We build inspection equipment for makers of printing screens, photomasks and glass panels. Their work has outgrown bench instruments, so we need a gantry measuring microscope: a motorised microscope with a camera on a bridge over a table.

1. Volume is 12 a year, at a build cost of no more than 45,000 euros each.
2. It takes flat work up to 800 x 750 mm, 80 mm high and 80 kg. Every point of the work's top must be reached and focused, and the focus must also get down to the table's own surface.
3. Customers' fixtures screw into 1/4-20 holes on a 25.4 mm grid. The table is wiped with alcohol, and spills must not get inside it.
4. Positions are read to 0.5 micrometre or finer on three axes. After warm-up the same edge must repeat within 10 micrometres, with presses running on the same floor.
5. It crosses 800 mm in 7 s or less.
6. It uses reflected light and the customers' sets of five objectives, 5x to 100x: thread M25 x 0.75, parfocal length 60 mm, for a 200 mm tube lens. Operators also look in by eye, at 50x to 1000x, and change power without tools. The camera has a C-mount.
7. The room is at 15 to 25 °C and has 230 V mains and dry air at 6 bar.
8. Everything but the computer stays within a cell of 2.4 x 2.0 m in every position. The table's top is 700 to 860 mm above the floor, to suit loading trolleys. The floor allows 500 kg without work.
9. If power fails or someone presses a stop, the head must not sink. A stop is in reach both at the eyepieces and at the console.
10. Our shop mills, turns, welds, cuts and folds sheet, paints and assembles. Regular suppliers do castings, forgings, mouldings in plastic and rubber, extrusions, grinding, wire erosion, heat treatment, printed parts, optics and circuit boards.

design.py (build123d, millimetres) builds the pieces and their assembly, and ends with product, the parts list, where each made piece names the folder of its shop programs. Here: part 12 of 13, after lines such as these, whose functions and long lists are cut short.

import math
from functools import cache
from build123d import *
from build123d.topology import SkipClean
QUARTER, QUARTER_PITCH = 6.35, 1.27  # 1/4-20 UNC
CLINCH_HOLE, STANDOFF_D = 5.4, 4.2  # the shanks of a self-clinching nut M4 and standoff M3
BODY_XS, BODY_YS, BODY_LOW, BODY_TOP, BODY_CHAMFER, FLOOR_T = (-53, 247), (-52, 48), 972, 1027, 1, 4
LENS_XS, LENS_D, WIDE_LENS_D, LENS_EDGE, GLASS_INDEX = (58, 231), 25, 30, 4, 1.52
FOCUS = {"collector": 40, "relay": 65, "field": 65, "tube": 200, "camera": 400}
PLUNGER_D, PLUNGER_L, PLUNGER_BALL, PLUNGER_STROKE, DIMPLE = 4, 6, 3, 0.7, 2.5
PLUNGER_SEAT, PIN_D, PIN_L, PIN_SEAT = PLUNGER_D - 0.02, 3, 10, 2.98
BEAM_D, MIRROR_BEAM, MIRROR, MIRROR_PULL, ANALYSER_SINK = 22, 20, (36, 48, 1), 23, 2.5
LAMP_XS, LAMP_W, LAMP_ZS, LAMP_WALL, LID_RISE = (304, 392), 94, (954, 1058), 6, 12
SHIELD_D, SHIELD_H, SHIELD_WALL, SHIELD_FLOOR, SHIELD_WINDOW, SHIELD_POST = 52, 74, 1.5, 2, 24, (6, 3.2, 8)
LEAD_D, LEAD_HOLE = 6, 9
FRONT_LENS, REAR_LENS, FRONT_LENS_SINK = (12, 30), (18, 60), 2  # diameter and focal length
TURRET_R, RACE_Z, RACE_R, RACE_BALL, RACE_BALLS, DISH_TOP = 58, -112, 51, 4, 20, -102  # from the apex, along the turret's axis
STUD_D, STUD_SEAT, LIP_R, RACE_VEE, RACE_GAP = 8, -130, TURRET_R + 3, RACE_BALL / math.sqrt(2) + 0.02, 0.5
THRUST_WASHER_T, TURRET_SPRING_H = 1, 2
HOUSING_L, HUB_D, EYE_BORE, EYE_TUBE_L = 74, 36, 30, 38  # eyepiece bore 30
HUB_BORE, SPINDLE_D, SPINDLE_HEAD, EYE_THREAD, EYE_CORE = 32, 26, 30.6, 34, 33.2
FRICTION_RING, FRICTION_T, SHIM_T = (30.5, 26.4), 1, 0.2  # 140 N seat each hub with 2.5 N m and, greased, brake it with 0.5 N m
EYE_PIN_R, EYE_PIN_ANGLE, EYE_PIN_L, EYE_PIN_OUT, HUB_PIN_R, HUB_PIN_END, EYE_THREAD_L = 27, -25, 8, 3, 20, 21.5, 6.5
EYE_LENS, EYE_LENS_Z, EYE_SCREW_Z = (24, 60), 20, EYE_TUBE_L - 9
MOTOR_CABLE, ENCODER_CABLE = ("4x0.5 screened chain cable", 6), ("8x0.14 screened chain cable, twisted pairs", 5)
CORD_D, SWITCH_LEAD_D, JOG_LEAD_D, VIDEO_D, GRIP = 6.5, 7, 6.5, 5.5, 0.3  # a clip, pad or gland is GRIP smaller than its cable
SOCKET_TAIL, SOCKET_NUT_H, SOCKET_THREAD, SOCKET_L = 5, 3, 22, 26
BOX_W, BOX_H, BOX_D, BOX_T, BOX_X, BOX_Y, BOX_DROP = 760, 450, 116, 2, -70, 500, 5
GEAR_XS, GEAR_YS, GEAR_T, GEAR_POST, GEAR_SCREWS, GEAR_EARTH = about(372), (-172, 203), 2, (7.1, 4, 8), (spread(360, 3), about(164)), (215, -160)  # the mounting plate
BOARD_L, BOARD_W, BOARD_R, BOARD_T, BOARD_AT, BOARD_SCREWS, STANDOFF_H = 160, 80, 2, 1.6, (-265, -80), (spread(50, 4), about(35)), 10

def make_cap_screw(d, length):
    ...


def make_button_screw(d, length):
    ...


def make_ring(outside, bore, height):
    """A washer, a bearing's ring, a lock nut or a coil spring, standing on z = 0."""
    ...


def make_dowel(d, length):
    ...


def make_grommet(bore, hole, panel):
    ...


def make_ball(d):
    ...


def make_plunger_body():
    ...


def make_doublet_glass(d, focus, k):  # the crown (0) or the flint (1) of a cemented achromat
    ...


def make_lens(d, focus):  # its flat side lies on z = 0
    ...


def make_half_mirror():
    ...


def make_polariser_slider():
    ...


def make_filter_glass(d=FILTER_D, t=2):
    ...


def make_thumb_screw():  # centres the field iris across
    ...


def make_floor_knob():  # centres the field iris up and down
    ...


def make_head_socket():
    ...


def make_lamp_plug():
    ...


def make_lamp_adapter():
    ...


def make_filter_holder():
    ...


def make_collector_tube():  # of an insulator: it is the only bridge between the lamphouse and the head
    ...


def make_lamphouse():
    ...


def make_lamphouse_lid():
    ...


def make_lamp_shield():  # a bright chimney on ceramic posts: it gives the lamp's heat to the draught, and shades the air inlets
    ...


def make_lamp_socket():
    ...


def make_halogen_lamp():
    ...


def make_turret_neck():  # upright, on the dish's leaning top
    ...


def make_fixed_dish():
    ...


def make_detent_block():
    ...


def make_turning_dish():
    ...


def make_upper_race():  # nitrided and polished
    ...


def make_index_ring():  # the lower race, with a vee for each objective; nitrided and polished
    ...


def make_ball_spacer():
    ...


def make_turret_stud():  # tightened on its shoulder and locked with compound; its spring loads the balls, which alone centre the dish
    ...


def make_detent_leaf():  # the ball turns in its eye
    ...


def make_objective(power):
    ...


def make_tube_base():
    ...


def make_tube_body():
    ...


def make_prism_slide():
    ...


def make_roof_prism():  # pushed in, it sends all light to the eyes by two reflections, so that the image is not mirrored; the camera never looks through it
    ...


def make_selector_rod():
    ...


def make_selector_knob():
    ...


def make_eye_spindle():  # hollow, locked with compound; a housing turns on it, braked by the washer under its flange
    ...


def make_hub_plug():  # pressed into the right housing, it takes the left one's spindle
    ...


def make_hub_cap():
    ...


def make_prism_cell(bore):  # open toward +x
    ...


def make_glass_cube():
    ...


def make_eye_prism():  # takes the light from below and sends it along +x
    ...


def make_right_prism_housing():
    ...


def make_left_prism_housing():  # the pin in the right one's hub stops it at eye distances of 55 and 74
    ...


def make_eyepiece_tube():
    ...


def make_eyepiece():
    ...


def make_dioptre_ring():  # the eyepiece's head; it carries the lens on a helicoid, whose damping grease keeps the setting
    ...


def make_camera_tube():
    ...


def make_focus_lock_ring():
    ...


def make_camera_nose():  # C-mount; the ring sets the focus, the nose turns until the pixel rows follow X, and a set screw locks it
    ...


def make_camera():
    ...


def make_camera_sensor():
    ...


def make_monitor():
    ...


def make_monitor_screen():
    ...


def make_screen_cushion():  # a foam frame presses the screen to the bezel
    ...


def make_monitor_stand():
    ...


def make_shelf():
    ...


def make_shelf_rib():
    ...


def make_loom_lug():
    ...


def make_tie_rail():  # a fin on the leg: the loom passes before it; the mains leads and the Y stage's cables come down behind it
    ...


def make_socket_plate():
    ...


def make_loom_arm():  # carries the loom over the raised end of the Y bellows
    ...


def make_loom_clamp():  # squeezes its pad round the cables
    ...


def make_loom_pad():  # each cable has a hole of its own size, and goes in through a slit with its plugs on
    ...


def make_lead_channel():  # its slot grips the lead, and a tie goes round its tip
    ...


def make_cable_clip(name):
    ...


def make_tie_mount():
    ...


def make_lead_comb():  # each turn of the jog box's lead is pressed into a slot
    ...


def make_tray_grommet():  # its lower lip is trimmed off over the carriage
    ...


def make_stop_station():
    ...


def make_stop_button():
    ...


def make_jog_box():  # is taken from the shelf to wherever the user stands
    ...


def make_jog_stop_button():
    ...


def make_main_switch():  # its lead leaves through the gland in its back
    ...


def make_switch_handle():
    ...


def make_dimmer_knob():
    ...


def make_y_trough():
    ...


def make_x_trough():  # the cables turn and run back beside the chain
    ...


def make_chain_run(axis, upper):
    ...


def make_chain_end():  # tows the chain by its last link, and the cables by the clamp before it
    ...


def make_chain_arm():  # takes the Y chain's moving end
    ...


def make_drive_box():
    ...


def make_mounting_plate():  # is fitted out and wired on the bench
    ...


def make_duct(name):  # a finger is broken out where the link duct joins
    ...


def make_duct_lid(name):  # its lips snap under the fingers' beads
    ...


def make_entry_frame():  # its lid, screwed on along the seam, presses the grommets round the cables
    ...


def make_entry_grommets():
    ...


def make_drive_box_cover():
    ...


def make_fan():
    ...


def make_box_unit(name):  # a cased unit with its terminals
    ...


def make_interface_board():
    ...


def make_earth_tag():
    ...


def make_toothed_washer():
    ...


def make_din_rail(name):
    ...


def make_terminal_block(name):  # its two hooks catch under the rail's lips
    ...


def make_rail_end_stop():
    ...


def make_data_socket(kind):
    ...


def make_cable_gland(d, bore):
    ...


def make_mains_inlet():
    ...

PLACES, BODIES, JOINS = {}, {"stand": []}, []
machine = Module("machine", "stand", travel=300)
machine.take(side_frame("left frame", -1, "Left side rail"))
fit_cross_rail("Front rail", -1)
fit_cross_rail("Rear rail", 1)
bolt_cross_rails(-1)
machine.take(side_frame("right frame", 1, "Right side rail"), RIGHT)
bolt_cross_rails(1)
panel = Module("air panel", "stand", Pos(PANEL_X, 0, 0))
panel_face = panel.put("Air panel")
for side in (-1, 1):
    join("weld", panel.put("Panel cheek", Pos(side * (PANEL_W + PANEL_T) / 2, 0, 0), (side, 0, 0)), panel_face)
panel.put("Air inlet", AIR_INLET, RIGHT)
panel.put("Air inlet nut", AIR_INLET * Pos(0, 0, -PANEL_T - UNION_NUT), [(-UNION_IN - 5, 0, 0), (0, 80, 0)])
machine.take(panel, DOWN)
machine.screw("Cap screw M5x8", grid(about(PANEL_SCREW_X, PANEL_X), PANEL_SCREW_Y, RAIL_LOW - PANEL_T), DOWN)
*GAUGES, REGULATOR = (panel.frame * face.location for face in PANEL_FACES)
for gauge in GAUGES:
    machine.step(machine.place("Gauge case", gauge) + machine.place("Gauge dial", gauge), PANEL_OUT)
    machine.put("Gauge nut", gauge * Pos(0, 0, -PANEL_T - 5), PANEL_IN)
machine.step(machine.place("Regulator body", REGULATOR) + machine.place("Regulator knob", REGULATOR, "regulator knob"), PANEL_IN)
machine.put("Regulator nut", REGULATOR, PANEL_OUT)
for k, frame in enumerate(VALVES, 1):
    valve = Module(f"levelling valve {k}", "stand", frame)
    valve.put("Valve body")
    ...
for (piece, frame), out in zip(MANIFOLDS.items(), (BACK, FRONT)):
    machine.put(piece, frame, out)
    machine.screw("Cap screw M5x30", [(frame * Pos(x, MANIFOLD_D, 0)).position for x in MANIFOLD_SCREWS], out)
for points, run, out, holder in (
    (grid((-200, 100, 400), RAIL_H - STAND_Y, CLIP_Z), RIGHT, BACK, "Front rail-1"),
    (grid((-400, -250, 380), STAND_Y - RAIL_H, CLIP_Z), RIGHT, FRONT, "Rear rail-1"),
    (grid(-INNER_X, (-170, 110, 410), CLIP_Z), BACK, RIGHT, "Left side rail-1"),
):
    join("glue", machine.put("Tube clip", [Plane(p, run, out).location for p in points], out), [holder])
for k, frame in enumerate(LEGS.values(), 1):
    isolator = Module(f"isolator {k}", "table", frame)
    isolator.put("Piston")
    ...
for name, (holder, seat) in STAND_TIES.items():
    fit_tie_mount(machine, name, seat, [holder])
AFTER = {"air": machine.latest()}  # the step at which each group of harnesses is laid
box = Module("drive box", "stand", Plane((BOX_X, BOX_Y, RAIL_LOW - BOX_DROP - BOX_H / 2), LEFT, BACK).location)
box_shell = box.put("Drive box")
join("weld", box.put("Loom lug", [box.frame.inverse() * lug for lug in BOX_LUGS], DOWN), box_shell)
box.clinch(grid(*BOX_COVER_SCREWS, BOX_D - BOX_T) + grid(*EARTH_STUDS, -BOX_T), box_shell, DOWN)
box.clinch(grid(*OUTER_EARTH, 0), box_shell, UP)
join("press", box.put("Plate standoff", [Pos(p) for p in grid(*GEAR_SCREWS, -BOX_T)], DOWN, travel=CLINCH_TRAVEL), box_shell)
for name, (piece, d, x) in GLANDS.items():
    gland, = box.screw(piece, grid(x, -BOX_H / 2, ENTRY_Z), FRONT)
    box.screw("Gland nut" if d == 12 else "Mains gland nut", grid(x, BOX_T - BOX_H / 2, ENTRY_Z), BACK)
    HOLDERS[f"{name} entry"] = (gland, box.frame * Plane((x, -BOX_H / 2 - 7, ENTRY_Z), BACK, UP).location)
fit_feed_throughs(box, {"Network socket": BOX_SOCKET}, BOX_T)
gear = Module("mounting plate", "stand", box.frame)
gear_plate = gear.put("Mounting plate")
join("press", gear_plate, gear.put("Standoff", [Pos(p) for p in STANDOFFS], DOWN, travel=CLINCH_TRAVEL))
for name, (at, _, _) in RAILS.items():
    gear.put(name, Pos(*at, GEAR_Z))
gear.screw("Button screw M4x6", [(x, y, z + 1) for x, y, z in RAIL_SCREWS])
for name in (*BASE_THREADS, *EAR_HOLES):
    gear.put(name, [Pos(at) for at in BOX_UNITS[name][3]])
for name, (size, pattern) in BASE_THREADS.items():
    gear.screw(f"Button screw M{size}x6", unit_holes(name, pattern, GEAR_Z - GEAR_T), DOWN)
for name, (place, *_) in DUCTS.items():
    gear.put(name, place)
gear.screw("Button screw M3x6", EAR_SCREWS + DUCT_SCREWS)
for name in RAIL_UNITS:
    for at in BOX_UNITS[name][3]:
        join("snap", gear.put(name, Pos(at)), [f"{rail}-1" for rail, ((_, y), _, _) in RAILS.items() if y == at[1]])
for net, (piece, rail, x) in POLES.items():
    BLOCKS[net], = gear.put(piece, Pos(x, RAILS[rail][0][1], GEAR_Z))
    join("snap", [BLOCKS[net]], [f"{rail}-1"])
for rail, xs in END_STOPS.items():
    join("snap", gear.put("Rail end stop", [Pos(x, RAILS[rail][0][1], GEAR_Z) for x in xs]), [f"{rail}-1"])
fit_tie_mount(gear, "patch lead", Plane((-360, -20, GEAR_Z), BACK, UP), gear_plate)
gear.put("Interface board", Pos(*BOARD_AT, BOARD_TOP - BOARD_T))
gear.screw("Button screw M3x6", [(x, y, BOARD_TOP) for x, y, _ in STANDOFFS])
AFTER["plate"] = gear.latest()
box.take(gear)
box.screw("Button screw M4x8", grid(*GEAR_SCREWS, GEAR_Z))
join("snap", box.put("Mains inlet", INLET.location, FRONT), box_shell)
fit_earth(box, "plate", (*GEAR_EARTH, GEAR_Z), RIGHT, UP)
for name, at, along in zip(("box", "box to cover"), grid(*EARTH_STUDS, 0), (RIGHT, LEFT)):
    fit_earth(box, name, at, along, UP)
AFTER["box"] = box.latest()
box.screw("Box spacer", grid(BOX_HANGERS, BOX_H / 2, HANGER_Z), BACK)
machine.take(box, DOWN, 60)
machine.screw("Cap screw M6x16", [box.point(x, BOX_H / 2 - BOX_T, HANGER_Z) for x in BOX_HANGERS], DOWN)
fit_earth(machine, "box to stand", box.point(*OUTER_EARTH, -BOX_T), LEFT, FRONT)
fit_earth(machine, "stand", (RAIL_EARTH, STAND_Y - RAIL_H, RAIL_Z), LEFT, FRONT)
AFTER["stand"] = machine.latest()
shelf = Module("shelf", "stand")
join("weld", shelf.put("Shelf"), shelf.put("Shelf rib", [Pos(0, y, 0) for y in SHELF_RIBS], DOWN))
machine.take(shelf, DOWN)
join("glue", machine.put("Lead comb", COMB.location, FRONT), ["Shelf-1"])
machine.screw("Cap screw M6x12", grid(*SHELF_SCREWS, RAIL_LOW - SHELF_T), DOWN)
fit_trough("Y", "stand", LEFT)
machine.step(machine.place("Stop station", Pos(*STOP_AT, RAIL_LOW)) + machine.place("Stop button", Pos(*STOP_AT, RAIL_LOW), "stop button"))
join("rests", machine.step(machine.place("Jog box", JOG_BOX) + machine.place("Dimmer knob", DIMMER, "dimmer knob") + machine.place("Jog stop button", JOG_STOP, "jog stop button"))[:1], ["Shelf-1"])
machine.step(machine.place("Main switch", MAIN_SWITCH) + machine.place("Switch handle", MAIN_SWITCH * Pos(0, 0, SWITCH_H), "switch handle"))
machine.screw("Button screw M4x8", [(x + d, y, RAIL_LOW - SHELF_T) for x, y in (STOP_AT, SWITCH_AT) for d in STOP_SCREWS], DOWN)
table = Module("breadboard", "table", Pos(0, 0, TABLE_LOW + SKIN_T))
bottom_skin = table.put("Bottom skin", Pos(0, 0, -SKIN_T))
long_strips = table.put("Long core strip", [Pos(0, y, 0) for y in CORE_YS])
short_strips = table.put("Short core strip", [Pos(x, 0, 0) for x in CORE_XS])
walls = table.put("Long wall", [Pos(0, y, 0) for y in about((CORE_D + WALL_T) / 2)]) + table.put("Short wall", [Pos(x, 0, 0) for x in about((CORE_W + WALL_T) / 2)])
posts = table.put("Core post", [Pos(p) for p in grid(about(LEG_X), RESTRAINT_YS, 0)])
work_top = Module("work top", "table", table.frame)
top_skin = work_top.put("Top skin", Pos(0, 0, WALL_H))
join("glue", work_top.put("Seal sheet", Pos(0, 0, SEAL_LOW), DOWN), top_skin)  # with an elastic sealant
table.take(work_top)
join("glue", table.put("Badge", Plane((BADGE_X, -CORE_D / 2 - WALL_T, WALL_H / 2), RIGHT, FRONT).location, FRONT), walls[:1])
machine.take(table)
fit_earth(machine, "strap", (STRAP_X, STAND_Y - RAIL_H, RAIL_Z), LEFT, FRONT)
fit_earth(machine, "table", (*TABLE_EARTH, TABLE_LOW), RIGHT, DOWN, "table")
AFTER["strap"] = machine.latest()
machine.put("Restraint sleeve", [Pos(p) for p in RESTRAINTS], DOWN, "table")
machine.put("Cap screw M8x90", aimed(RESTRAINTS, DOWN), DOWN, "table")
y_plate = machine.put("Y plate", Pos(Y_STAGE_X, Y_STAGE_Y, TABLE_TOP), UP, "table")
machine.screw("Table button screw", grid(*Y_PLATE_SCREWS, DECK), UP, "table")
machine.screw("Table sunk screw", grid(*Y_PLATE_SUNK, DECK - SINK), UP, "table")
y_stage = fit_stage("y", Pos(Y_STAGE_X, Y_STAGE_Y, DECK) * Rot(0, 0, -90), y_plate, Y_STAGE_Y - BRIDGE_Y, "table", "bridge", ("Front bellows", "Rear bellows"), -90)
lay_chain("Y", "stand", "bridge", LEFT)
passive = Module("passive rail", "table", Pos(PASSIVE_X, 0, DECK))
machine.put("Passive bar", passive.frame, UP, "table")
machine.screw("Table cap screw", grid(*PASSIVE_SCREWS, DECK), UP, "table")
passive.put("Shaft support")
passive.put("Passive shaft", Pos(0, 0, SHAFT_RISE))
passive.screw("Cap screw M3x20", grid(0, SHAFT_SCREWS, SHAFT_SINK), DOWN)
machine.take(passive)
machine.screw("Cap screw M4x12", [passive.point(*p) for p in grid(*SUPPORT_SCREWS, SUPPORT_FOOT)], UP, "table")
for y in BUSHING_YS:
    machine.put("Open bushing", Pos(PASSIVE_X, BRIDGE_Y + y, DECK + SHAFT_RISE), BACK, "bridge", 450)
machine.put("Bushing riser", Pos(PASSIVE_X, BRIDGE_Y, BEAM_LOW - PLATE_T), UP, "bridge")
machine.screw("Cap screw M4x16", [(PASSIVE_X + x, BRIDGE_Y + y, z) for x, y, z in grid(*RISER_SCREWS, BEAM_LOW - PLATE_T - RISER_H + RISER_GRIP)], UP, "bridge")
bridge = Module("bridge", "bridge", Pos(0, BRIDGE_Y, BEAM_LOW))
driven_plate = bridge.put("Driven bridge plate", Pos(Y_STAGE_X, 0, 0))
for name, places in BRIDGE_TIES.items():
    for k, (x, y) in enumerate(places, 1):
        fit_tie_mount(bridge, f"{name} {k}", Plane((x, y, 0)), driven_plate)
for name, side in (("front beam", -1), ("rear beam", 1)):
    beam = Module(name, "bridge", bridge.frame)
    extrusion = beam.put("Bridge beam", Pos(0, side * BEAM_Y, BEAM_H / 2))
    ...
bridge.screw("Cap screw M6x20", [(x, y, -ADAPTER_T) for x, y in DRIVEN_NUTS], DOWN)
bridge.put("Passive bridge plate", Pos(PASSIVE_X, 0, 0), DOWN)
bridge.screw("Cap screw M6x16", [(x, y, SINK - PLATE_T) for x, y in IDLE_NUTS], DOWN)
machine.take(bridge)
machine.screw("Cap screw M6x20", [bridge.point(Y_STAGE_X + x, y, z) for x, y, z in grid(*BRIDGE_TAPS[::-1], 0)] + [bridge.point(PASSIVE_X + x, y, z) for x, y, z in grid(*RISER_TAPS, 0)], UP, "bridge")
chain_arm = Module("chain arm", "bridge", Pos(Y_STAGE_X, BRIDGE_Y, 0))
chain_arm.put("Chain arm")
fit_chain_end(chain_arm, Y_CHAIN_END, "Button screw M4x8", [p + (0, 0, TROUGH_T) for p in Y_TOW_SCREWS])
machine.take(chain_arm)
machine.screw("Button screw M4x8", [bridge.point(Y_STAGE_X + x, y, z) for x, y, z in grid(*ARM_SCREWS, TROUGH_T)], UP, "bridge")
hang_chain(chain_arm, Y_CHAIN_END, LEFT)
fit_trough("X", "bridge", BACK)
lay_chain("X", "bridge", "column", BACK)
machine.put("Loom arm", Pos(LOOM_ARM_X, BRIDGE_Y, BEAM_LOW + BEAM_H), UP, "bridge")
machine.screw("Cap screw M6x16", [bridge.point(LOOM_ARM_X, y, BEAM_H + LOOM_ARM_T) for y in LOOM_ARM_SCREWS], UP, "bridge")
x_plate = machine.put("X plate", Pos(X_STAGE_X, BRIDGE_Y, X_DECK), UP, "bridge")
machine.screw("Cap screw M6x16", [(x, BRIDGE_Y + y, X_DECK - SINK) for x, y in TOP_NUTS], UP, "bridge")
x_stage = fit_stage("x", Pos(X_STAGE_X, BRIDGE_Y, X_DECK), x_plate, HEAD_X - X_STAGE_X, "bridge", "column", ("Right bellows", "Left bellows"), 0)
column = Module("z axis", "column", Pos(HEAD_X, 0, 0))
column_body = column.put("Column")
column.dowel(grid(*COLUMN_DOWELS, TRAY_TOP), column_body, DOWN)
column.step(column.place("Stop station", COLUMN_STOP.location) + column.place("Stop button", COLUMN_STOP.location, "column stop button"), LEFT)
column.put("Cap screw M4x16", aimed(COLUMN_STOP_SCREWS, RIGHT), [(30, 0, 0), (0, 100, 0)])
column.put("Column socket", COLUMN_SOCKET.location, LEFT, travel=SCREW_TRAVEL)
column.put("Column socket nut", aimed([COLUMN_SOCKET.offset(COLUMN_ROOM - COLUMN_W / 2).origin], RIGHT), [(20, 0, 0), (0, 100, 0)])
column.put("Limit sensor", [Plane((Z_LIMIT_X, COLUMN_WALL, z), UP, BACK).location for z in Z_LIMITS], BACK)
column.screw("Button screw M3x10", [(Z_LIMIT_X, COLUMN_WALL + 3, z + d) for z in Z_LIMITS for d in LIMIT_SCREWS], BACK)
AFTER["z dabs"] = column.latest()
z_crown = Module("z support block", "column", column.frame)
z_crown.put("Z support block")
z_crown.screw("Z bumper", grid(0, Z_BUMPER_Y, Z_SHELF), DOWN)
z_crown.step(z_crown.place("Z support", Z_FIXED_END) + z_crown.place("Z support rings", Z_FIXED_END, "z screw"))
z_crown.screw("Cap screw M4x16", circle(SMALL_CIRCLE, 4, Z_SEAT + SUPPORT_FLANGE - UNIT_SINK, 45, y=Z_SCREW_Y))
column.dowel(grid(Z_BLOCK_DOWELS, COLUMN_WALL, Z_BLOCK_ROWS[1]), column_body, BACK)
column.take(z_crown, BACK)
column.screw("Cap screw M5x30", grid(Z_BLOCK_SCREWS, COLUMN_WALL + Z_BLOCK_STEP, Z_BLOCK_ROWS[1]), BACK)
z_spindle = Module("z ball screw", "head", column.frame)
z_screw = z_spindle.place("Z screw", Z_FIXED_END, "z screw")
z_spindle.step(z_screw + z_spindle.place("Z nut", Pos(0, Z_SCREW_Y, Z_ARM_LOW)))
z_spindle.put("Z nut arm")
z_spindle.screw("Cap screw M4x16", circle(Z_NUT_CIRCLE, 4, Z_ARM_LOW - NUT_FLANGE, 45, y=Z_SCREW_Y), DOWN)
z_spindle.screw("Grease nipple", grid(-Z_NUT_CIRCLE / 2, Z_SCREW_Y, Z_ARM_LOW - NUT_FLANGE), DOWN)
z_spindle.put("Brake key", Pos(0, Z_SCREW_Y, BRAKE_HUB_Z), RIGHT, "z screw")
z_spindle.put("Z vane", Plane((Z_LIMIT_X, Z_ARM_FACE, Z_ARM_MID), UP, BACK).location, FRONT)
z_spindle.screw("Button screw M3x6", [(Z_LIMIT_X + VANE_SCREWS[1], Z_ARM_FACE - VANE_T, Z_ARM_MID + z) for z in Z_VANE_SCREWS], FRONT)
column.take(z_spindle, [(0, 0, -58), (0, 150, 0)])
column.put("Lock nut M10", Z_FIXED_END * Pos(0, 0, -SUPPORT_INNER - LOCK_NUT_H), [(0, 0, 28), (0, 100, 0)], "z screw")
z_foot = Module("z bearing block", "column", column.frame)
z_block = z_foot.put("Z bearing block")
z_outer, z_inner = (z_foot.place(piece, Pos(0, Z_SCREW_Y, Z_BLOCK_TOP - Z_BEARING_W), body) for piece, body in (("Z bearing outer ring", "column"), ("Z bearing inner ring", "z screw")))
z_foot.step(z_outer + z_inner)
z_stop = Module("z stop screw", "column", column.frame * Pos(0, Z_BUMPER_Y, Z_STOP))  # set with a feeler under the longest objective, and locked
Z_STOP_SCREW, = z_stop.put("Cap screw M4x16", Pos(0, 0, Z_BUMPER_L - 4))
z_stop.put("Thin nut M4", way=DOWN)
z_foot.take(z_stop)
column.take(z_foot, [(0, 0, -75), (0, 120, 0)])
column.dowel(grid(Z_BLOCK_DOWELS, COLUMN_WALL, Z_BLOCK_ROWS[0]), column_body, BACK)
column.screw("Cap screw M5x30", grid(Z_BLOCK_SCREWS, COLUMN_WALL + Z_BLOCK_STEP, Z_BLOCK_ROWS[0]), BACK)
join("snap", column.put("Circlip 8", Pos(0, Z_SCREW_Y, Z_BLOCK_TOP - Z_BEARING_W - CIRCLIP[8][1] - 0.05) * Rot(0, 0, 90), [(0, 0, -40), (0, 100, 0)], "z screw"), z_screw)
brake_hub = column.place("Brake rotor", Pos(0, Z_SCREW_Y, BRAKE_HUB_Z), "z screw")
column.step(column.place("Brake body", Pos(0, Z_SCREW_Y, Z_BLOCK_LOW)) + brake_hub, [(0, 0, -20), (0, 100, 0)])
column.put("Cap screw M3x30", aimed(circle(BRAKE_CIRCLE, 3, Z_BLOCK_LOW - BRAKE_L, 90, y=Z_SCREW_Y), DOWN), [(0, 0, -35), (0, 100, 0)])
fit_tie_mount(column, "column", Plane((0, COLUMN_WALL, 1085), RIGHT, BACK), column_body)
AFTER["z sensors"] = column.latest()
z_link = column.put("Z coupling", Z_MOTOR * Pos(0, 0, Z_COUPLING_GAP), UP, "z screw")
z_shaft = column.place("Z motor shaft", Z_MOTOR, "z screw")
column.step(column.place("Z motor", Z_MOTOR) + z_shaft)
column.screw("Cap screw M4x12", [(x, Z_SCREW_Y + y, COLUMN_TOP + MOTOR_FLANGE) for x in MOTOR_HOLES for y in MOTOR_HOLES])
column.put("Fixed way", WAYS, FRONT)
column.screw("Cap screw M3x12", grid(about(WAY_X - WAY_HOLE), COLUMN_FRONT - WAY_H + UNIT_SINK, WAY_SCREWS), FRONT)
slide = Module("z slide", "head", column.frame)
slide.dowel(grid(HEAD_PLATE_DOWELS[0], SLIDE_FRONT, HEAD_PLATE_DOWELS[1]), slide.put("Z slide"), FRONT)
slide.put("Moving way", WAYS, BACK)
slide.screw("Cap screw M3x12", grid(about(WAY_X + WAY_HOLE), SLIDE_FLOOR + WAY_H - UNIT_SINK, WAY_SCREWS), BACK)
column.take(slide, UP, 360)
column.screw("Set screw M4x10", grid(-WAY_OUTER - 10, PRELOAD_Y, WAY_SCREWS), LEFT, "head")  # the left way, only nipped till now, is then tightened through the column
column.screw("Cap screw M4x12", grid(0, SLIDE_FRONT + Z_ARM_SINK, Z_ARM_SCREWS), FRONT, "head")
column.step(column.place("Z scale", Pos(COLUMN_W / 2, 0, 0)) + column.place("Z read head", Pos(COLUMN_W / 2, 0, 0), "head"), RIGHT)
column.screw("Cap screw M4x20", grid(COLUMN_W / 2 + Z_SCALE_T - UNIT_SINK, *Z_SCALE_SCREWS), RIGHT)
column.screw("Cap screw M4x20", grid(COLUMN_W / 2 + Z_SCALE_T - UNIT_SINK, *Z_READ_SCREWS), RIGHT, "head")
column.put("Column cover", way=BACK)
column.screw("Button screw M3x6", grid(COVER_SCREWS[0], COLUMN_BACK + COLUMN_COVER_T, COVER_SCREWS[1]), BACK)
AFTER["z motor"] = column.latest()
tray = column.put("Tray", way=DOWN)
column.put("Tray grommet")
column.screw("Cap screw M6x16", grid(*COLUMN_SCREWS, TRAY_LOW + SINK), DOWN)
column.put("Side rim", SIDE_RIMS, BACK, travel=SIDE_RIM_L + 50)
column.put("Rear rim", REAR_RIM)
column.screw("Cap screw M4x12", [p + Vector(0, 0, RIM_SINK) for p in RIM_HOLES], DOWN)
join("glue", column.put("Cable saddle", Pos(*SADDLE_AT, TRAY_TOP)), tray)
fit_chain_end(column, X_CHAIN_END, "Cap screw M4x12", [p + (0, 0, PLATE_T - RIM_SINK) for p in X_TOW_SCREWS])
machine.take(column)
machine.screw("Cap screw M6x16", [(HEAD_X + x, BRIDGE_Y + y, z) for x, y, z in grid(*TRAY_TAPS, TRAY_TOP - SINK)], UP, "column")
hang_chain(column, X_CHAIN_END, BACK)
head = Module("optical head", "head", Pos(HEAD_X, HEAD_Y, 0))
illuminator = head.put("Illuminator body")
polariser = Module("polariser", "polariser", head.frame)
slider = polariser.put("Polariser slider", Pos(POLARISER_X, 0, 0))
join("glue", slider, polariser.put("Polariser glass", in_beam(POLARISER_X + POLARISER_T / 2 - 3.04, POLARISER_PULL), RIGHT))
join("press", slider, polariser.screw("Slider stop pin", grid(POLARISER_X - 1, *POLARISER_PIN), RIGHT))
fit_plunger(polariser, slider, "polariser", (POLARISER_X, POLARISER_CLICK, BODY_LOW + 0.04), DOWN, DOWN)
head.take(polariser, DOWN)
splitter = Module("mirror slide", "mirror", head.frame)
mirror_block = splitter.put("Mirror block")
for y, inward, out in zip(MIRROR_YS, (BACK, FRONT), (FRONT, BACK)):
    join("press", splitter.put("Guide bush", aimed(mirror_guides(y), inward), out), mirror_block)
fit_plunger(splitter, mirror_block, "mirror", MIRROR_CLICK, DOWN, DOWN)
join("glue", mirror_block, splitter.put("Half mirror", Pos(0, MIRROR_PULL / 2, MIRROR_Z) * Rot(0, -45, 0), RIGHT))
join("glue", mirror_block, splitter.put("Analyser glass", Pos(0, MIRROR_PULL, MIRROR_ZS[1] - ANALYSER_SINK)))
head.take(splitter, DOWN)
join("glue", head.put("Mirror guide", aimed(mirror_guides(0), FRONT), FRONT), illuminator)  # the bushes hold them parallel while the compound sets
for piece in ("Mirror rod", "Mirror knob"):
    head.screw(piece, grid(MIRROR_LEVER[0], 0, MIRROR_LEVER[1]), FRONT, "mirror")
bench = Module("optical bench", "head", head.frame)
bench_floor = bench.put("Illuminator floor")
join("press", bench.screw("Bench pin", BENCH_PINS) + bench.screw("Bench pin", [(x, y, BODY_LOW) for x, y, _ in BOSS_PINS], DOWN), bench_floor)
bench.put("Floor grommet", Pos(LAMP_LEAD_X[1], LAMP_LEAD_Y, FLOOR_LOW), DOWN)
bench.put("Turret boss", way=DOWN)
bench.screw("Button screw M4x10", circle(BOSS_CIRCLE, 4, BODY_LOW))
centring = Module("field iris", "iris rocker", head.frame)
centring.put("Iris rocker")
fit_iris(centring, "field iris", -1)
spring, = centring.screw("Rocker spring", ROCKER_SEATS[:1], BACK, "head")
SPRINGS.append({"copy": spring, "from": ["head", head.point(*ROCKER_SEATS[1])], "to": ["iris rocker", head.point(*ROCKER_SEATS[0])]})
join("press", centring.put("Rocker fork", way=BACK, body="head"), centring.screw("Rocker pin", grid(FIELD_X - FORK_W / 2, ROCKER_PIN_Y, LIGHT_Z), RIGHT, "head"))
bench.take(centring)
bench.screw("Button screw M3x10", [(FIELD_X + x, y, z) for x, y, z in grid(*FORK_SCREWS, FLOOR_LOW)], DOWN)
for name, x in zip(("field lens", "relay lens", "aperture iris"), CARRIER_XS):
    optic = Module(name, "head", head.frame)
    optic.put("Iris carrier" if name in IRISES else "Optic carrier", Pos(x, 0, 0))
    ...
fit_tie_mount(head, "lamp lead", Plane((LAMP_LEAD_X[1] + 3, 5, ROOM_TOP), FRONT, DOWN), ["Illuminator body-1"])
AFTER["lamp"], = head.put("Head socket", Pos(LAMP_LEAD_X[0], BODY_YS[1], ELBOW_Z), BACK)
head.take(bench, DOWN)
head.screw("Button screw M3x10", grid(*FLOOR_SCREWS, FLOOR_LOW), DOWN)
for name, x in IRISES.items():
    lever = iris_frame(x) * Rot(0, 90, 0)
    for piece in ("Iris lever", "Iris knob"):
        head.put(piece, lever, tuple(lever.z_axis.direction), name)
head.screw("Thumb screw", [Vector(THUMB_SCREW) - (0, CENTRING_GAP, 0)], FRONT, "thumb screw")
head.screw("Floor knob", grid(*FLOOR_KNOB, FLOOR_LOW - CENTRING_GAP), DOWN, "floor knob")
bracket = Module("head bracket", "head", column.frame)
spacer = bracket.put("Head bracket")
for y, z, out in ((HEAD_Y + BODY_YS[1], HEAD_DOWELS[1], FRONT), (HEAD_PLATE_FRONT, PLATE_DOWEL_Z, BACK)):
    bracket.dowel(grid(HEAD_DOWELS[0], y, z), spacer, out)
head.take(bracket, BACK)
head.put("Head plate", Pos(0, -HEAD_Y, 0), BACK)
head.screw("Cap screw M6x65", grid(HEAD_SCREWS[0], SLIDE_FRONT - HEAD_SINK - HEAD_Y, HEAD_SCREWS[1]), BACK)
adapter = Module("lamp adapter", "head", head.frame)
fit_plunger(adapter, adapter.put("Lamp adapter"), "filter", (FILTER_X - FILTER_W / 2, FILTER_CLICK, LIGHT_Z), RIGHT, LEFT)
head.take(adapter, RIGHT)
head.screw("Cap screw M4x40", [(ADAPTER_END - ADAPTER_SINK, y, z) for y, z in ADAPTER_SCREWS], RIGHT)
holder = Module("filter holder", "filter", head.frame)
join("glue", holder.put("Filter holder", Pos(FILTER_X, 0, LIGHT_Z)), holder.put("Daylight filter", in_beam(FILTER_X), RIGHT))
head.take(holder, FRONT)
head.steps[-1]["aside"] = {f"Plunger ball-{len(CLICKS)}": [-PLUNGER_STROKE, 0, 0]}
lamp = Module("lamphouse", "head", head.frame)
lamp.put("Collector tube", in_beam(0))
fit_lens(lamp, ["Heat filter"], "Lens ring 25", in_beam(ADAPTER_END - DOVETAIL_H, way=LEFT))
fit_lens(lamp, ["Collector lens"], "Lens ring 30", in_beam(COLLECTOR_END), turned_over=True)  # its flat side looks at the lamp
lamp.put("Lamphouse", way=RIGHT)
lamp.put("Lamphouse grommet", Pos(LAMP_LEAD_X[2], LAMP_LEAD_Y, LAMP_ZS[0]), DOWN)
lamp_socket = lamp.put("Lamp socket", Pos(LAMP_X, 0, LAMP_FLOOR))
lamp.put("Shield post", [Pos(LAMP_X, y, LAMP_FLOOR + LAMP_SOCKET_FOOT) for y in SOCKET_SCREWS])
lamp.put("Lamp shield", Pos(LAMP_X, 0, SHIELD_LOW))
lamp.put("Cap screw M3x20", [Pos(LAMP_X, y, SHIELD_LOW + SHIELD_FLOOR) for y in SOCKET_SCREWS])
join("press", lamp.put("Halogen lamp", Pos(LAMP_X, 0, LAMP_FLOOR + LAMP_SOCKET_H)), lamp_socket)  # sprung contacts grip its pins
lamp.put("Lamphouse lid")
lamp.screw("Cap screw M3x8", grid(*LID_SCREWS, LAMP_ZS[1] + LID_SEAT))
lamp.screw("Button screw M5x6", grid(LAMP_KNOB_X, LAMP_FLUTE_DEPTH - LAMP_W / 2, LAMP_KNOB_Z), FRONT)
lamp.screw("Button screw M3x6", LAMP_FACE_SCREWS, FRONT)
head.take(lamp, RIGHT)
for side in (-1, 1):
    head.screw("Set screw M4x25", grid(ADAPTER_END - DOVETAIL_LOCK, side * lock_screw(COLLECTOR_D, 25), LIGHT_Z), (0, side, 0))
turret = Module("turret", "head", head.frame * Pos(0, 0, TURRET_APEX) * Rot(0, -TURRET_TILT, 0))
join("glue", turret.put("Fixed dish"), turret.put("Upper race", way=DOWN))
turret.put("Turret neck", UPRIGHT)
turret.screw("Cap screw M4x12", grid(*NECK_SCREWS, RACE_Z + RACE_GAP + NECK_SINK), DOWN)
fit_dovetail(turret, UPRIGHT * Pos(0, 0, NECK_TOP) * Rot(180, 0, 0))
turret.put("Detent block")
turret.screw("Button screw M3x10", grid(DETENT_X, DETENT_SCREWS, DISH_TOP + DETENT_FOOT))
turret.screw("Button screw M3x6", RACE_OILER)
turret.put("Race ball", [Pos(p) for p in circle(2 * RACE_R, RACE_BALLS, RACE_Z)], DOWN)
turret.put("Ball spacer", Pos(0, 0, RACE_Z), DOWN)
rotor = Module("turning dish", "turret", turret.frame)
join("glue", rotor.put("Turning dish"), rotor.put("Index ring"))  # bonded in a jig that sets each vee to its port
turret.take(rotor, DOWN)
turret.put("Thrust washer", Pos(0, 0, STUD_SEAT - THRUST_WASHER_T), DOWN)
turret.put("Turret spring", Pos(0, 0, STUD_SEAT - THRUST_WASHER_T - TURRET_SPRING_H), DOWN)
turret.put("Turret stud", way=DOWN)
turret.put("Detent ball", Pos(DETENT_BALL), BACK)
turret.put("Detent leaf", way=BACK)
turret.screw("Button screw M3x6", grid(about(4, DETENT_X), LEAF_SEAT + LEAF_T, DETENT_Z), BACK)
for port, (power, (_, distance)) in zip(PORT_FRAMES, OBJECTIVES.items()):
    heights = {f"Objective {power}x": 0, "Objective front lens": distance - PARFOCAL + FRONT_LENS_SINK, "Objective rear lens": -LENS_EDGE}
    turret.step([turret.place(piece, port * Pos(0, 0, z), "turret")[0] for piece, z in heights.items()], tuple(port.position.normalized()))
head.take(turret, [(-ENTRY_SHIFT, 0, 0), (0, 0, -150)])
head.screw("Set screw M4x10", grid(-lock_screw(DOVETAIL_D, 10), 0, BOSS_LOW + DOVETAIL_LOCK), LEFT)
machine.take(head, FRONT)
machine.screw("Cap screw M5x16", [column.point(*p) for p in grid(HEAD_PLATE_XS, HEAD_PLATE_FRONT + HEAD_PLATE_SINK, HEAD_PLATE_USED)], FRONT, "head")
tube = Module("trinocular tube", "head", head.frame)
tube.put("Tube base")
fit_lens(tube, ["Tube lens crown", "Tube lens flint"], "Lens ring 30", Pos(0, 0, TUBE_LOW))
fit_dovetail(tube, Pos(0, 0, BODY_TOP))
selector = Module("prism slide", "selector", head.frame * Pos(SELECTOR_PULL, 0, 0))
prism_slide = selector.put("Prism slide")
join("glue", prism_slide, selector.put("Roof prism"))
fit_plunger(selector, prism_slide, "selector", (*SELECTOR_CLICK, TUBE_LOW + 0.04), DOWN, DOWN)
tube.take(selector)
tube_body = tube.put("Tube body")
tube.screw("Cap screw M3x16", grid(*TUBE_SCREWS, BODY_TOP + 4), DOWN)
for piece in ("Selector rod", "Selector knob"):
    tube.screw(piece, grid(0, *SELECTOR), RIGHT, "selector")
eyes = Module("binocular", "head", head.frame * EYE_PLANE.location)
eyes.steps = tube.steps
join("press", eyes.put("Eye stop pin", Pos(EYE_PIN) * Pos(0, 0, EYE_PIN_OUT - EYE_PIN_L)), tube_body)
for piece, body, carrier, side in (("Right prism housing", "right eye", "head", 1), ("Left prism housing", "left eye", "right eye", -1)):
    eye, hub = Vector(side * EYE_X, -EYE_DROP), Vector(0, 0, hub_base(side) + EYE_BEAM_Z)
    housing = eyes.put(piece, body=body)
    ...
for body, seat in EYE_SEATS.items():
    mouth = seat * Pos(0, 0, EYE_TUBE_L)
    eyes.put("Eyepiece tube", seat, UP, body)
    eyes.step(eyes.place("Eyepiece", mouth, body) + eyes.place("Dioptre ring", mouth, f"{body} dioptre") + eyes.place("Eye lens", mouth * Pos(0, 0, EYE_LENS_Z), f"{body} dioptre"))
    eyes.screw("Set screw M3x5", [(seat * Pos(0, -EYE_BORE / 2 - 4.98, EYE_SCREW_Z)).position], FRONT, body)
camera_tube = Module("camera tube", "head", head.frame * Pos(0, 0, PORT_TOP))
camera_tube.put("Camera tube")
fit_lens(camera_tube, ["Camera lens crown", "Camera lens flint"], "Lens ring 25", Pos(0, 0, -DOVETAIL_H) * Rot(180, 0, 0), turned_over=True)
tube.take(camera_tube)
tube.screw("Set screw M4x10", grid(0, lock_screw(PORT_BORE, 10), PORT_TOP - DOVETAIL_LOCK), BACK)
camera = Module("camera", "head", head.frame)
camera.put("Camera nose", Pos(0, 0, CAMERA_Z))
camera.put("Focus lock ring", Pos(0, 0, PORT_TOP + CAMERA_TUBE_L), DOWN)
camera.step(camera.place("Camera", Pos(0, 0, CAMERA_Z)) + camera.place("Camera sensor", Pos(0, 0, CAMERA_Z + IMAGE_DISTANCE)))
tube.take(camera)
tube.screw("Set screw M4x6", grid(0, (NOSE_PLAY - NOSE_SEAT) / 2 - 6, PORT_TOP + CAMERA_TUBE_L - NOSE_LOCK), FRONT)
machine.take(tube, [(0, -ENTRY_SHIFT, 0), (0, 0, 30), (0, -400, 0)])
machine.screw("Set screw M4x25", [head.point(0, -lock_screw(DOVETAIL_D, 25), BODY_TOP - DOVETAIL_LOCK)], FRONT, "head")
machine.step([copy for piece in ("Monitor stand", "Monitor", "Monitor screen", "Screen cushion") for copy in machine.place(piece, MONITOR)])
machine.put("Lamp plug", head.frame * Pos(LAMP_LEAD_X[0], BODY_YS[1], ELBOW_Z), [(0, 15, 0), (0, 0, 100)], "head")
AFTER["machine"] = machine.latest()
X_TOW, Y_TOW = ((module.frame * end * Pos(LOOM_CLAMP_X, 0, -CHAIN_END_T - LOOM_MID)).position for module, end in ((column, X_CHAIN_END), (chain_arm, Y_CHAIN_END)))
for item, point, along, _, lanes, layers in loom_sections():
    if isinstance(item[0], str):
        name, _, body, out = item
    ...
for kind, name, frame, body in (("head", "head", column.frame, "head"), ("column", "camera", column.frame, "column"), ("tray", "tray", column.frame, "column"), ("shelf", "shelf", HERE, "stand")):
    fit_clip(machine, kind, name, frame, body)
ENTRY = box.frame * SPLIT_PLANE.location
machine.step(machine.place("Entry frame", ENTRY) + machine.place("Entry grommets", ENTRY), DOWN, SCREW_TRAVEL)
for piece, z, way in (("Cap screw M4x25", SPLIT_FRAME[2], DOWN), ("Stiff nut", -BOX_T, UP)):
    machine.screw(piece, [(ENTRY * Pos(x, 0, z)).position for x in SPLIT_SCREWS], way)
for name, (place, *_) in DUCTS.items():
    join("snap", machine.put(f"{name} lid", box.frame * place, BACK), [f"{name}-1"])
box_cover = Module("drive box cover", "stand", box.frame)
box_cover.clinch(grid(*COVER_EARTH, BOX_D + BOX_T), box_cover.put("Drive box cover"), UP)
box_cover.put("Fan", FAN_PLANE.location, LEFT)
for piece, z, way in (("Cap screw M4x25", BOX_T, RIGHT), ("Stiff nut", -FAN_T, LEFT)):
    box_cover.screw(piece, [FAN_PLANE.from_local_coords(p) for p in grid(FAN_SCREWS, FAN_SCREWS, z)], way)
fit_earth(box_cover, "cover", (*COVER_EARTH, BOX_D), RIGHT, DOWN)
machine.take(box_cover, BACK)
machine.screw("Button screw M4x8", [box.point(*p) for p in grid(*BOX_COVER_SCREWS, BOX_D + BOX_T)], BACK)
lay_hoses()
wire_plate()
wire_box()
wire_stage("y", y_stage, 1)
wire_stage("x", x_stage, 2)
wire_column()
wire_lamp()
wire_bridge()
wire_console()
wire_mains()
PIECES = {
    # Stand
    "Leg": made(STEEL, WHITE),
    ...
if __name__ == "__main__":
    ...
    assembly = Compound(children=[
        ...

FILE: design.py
        *[at * make_half_mirror() for at in PLACES["Half mirror"]],  # Half mirror
        *[at * make_filter_glass(BEAM_D) for at in PLACES["Analyser glass"]],  # Analyser glass
        *[at * make_polariser_slider() for at in PLACES["Polariser slider"]],  # Polariser slider
        *[at * make_filter_glass() for at in PLACES["Polariser glass"]],  # Polariser glass
        *[at * make_dowel(PIN_D, PIN_L) for at in PLACES["Slider stop pin"]],  # Slider stop pin
        *[at * make_plunger_body() for at in PLACES["Plunger body"]],  # Plunger body
        *[at * make_ball(PLUNGER_BALL) for at in PLACES["Plunger ball"]],  # Plunger ball
        *[at * make_thumb_screw() for at in PLACES["Thumb screw"]],  # Thumb screw
        *[at * make_floor_knob() for at in PLACES["Floor knob"]],  # Floor knob
        *[at * make_head_socket() for at in PLACES["Head socket"]],  # Head socket
        *[at * make_lamp_plug() for at in PLACES["Lamp plug"]],  # Lamp plug
        *[at * make_lamp_adapter() for at in PLACES["Lamp adapter"]],  # Lamp adapter
        *[at * make_filter_holder() for at in PLACES["Filter holder"]],  # Filter holder
        *[at * make_filter_glass() for at in PLACES["Daylight filter"]],  # Daylight filter
        *[at * make_collector_tube() for at in PLACES["Collector tube"]],  # Collector tube
        *[at * make_lens(WIDE_LENS_D, FOCUS["collector"]) for at in PLACES["Collector lens"]],  # Collector lens
        *[at * make_filter_glass(LENS_D, LENS_EDGE) for at in PLACES["Heat filter"]],  # Heat filter
        *[at * make_lamphouse() for at in PLACES["Lamphouse"]],  # Lamphouse
        *[at * make_lamphouse_lid() for at in PLACES["Lamphouse lid"]],  # Lamphouse lid
        *[at * make_lamp_shield() for at in PLACES["Lamp shield"]],  # Lamp shield
        *[at * make_ring(*SHIELD_POST) for at in PLACES["Shield post"]],  # Shield post
        *[at * make_lamp_socket() for at in PLACES["Lamp socket"]],  # Lamp socket
        *[at * make_halogen_lamp() for at in PLACES["Halogen lamp"]],  # Halogen lamp
        *[at * make_fixed_dish() for at in PLACES["Fixed dish"]],  # Fixed dish
        *[at * make_turret_neck() for at in PLACES["Turret neck"]],  # Turret neck
        *[at * make_turning_dish() for at in PLACES["Turning dish"]],  # Turning dish
        *[at * make_ball(RACE_BALL) for at in PLACES["Race ball"]],  # Race ball
        *[at * make_ball(RACE_BALL) for at in PLACES["Detent ball"]],  # Detent ball
        *[at * make_upper_race() for at in PLACES["Upper race"]],  # Upper race
        *[at * make_index_ring() for at in PLACES["Index ring"]],  # Index ring
        *[at * make_ball_spacer() for at in PLACES["Ball spacer"]],  # Ball spacer
        *[at * make_turret_stud() for at in PLACES["Turret stud"]],  # Turret stud
        *[at * make_ring(16, STUD_D, THRUST_WASHER_T) for at in PLACES["Thrust washer"]],  # Thrust washer
        *[at * make_ring(12, 8.5, TURRET_SPRING_H) for at in PLACES["Turret spring"]],  # Turret spring
        *[at * make_detent_block() for at in PLACES["Detent block"]],  # Detent block
        *[at * make_detent_leaf() for at in PLACES["Detent leaf"]],  # Detent leaf
        *[at * make_objective(5) for at in PLACES["Objective 5x"]],  # Objective 5x
        *[at * make_objective(10) for at in PLACES["Objective 10x"]],  # Objective 10x
        *[at * make_objective(20) for at in PLACES["Objective 20x"]],  # Objective 20x
        *[at * make_objective(50) for at in PLACES["Objective 50x"]],  # Objective 50x
        *[at * make_objective(100) for at in PLACES["Objective 100x"]],  # Objective 100x
        *[at * make_lens(*FRONT_LENS) for at in PLACES["Objective front lens"]],  # Objective front lens
        *[at * make_lens(*REAR_LENS) for at in PLACES["Objective rear lens"]],  # Objective rear lens
        *[at * make_tube_base() for at in PLACES["Tube base"]],  # Tube base
        *[at * make_tube_body() for at in PLACES["Tube body"]],  # Tube body
        *[at * make_doublet_glass(WIDE_LENS_D, FOCUS["tube"], 0) for at in PLACES["Tube lens crown"]],  # Tube lens crown
        *[at * make_doublet_glass(WIDE_LENS_D, FOCUS["tube"], 1) for at in PLACES["Tube lens flint"]],  # Tube lens flint
        *[at * make_prism_slide() for at in PLACES["Prism slide"]],  # Prism slide
        *[at * make_roof_prism() for at in PLACES["Roof prism"]],  # Roof prism
        *[at * make_selector_rod() for at in PLACES["Selector rod"]],  # Selector rod
        *[at * make_selector_knob() for at in PLACES["Selector knob"]],  # Selector knob
        *[at * make_eye_spindle() for at in PLACES["Eye spindle"]],  # Eye spindle
        *[at * make_dowel(PIN_D, EYE_PIN_L) for at in PLACES["Eye stop pin"]],  # Eye stop pin
        *[at * make_ring(*FRICTION_RING, FRICTION_T) for at in PLACES["Friction washer"]],  # Friction washer
        *[at * make_ring(*FRICTION_RING, SHIM_T) for at in PLACES["Hub shim"]],  # Hub shim
        *[at * make_left_prism_housing() for at in PLACES["Left prism housing"]],  # Left prism housing
        *[at * make_right_prism_housing() for at in PLACES["Right prism housing"]],  # Right prism housing
        *[at * make_hub_plug() for at in PLACES["Hub plug"]],  # Hub plug
        *[at * make_hub_cap() for at in PLACES["Hub cap"]],  # Hub cap
        *[at * make_prism_cell(EYE_BORE) for at in PLACES["Prism cell"]],  # Prism cell
        *[at * make_prism_cell(HUB_BORE) for at in PLACES["Hub cell"]],  # Hub cell
        *[at * make_glass_cube() for at in PLACES["Splitter cube"]],  # Splitter cube
        *[at * make_eye_prism() for at in PLACES["Eye prism"]],  # Eye prism
        *[at * make_eye_prism() for at in PLACES["Eye mirror"]],  # Eye mirror
        *[at * make_eyepiece_tube() for at in PLACES["Eyepiece tube"]],  # Eyepiece tube
        *[at * make_eyepiece() for at in PLACES["Eyepiece"]],  # Eyepiece
        *[at * make_dioptre_ring() for at in PLACES["Dioptre ring"]],  # Dioptre ring
        *[at * make_lens(*EYE_LENS) for at in PLACES["Eye lens"]],  # Eye lens
        *[at * make_camera_tube() for at in PLACES["Camera tube"]],  # Camera tube
        *[at * make_doublet_glass(LENS_D, FOCUS["camera"], 0) for at in PLACES["Camera lens crown"]],  # Camera lens crown
        *[at * make_doublet_glass(LENS_D, FOCUS["camera"], 1) for at in PLACES["Camera lens flint"]],  # Camera lens flint
        *[at * make_focus_lock_ring() for at in PLACES["Focus lock ring"]],  # Focus lock ring
        *[at * make_camera_nose() for at in PLACES["Camera nose"]],  # Camera nose
        *[at * make_camera() for at in PLACES["Camera"]],  # Camera
        *[at * make_camera_sensor() for at in PLACES["Camera sensor"]],  # Camera sensor
        *[at * make_monitor() for at in PLACES["Monitor"]],  # Monitor
        *[at * make_monitor_screen() for at in PLACES["Monitor screen"]],  # Monitor screen
        *[at * make_screen_cushion() for at in PLACES["Screen cushion"]],  # Screen cushion
        *[at * make_monitor_stand() for at in PLACES["Monitor stand"]],  # Monitor stand
        *[at * make_shelf() for at in PLACES["Shelf"]],  # Shelf
        *[at * make_shelf_rib() for at in PLACES["Shelf rib"]],  # Shelf rib
        *[at * make_stop_station() for at in PLACES["Stop station"]],  # Stop station
        *[at * make_stop_button() for at in PLACES["Stop button"]],  # Stop button
        *[at * make_jog_box() for at in PLACES["Jog box"]],  # Jog box
        *[at * make_dimmer_knob() for at in PLACES["Dimmer knob"]],  # Dimmer knob
        *[at * make_jog_stop_button() for at in PLACES["Jog stop button"]],  # Jog stop button
        *[at * make_main_switch() for at in PLACES["Main switch"]],  # Main switch
        *[at * make_switch_handle() for at in PLACES["Switch handle"]],  # Switch handle
        *[at * make_y_trough() for at in PLACES["Y trough"]],  # Y trough
        *[at * make_x_trough() for at in PLACES["X trough"]],  # X trough
        *[at * make_chain_arm() for at in PLACES["Chain arm"]],  # Chain arm
        *[at * make_chain_run("Y", False) for at in PLACES["Y chain"]],  # Y chain
        *[at * make_chain_run("Y", True) for at in PLACES["Y chain upper run"]],  # Y chain upper run
        *[at * make_chain_run("X", False) for at in PLACES["X chain"]],  # X chain
        *[at * make_chain_run("X", True) for at in PLACES["X chain upper run"]],  # X chain upper run
        *[at * make_chain_end() for at in PLACES["Chain end"]],  # Chain end
        *[at * make_loom_lug() for at in PLACES["Loom lug"]],  # Loom lug
        *[at * make_loom_clamp() for at in PLACES["Loom clamp"]],  # Loom clamp
        *[at * make_loom_arm() for at in PLACES["Loom arm"]],  # Loom arm
        *[at * make_tie_rail() for at in PLACES["Tie rail"]],  # Tie rail
        *[at * make_socket_plate() for at in PLACES["Socket plate"]],  # Socket plate
        *[at * make_loom_pad() for at in PLACES["Loom pad"]],  # Loom pad
        *[at * make_cable_clip("Cable clip") for at in PLACES["Cable clip"]],  # Cable clip
        *[at * make_cable_clip("Camera lead clip") for at in PLACES["Camera lead clip"]],  # Camera lead clip
        *[at * make_lead_channel() for at in PLACES["Lead channel"]],  # Lead channel
        *[at * make_tie_mount() for at in PLACES["Tie mount"]],  # Tie mount
        *[at * make_lead_comb() for at in PLACES["Lead comb"]],  # Lead comb
        *[at * make_drive_box() for at in PLACES["Drive box"]],  # Drive box
        *[at * make_drive_box_cover() for at in PLACES["Drive box cover"]],  # Drive box cover
        *[at * make_mounting_plate() for at in PLACES["Mounting plate"]],  # Mounting plate

        *[at * make_ring(*GEAR_POST) for at in PLACES["Plate standoff"]],  # Plate standoff
        *[at * make_fan() for at in PLACES["Fan"]],  # Fan
        *[at * make_box_unit("Circuit breaker") for at in PLACES["Circuit breaker"]],  # Circuit breaker
        *[at * make_box_unit("Motor supply") for at in PLACES["Motor supply"]],  # Motor supply
        *[at * make_box_unit("Lamp supply") for at in PLACES["Lamp supply"]],  # Lamp supply
        *[at * make_box_unit("Logic supply") for at in PLACES["Logic supply"]],  # Logic supply
        *[at * make_box_unit("Stepper drive") for at in PLACES["Stepper drive"]],  # Stepper drive
        *[at * make_box_unit("Safety relay") for at in PLACES["Safety relay"]],  # Safety relay
        *[at * make_box_unit("Contactor") for at in PLACES["Contactor"]],  # Contactor
        *[at * make_box_unit("Motion controller") for at in PLACES["Motion controller"]],  # Motion controller
        *[at * make_box_unit("Field terminals") for at in PLACES["Field terminals"]],  # Field terminals
        *[at * make_duct("Main duct") for at in PLACES["Main duct"]],  # Main duct
        *[at * make_duct_lid("Main duct") for at in PLACES["Main duct lid"]],  # Main duct lid
        *[at * make_duct("Top duct") for at in PLACES["Top duct"]],  # Top duct
        *[at * make_duct_lid("Top duct") for at in PLACES["Top duct lid"]],  # Top duct lid
        *[at * make_duct("Link duct") for at in PLACES["Link duct"]],  # Link duct
        *[at * make_duct_lid("Link duct") for at in PLACES["Link duct lid"]],  # Link duct lid
        *[at * make_interface_board() for at in PLACES["Interface board"]],  # Interface board
        *[at * make_earth_tag() for at in PLACES["Earth tag"]],  # Earth tag
        *[at * make_din_rail("Terminal rail") for at in PLACES["Terminal rail"]],  # Terminal rail
        *[at * make_din_rail("Mains rail") for at in PLACES["Mains rail"]],  # Mains rail
        *[at * make_rail_end_stop() for at in PLACES["Rail end stop"]],  # Rail end stop
        *[at * make_toothed_washer() for at in PLACES["Toothed washer"]],  # Toothed washer
        *[at * make_terminal_block("Terminal block") for at in PLACES["Terminal block"]],  # Terminal block
        *[at * make_terminal_block("Wide terminal block") for at in PLACES["Wide terminal block"]],  # Wide terminal block
        *[at * make_data_socket("RJ45") for at in PLACES["Network socket"]],  # Network socket
        *[at * make_data_socket("HDMI") for at in PLACES["Video socket"]],  # Video socket
        *[at * make_ring(28, SOCKET_THREAD, 5) for at in PLACES["Socket nut"]],  # Socket nut
        *[at * make_ring(16, 6.4, BOX_DROP) for at in PLACES["Box spacer"]],  # Box spacer
        *[at * make_ring(STANDOFF_D, 3, STANDOFF_H + BOX_T) for at in PLACES["Standoff"]],  # Standoff
        *[at * make_cable_gland(12, CORD_D - GRIP) for at in PLACES["Cable gland"]],  # Cable gland
        *[at * make_cable_gland(12, MOTOR_CABLE[1] - GRIP) for at in PLACES["Motor gland"]],  # Motor gland
        *[at * make_ring(17, 12, 5) for at in PLACES["Gland nut"]],  # Gland nut
        *[at * make_cable_gland(16, SWITCH_LEAD_D - GRIP) for at in PLACES["Mains gland"]],  # Mains gland
        *[at * make_ring(22, 16, 5) for at in PLACES["Mains gland nut"]],  # Mains gland nut
        *[at * make_entry_frame() for at in PLACES["Entry frame"]],  # Entry frame
        *[at * make_entry_grommets() for at in PLACES["Entry grommets"]],  # Entry grommets
        *[at * make_grommet(LEAD_D - GRIP, LEAD_HOLE, FLOOR_T) for at in PLACES["Floor grommet"]],  # Floor grommet
        *[at * make_grommet(LEAD_D - GRIP, LEAD_HOLE, LAMP_WALL) for at in PLACES["Lamphouse grommet"]],  # Lamphouse grommet
        *[at * make_tray_grommet() for at in PLACES["Tray grommet"]],  # Tray grommet
        *[at * make_mains_inlet() for at in PLACES["Mains inlet"]],  # Mains inlet
        *[at * make_cap_screw(QUARTER, 19) for at in PLACES["Table cap screw"]],  # Table cap screw
        *[at * make_cap_screw(QUARTER, 12.7) for at in PLACES["Table sunk screw"]],  # Table sunk screw
        *[at * make_button_screw(QUARTER, 19) for at in PLACES["Table button screw"]],  # Table button screw
        *[at * make_button_screw(3, 6) for at in PLACES["Button screw M3x6"]],  # Button screw M3x6
        *[at * make_button_screw(3, 10) for at in PLACES["Button screw M3x10"]],  # Button screw M3x10
        *[at * make_button_screw(4, 6) for at in PLACES["Button screw M4x6"]],  # Button screw M4x6
        *[at * make_button_screw(4, 8) for at in PLACES["Button screw M4x8"]],  # Button screw M4x8
        *[at * make_button_screw(4, 10) for at in PLACES["Button screw M4x10"]],  # Button screw M4x10
        *[at * make_button_screw(5, 6) for at in PLACES["Button screw M5x6"]],  # Button screw M5x6
        *[at * make_cap_screw(3, 8) for at in PLACES["Cap screw M3x8"]],  # Cap screw M3x8
        *[at * make_cap_screw(3, 12) for at in PLACES["Cap screw M3x12"]],  # Cap screw M3x12
        *[at * make_cap_screw(3, 16) for at in PLACES["Cap screw M3x16"]],  # Cap screw M3x16
        *[at * make_cap_screw(3, 20) for at in PLACES["Cap screw M3x20"]],  # Cap screw M3x20
        *[at * make_cap_screw(3, 30) for at in PLACES["Cap screw M3x30"]],  # Cap screw M3x30
        *[at * make_cap_screw(4, 12) for at in PLACES["Cap screw M4x12"]],  # Cap screw M4x12
        *[at * make_cap_screw(4, 16) for at in PLACES["Cap screw M4x16"]],  # Cap screw M4x16
        *[at * make_cap_screw(4, 20) for at in PLACES["Cap screw M4x20"]],  # Cap screw M4x20
        *[at * make_cap_screw(4, 25) for at in PLACES["Cap screw M4x25"]],  # Cap screw M4x25
        *[at * make_cap_screw(4, 30) for at in PLACES["Cap screw M4x30"]],  # Cap screw M4x30
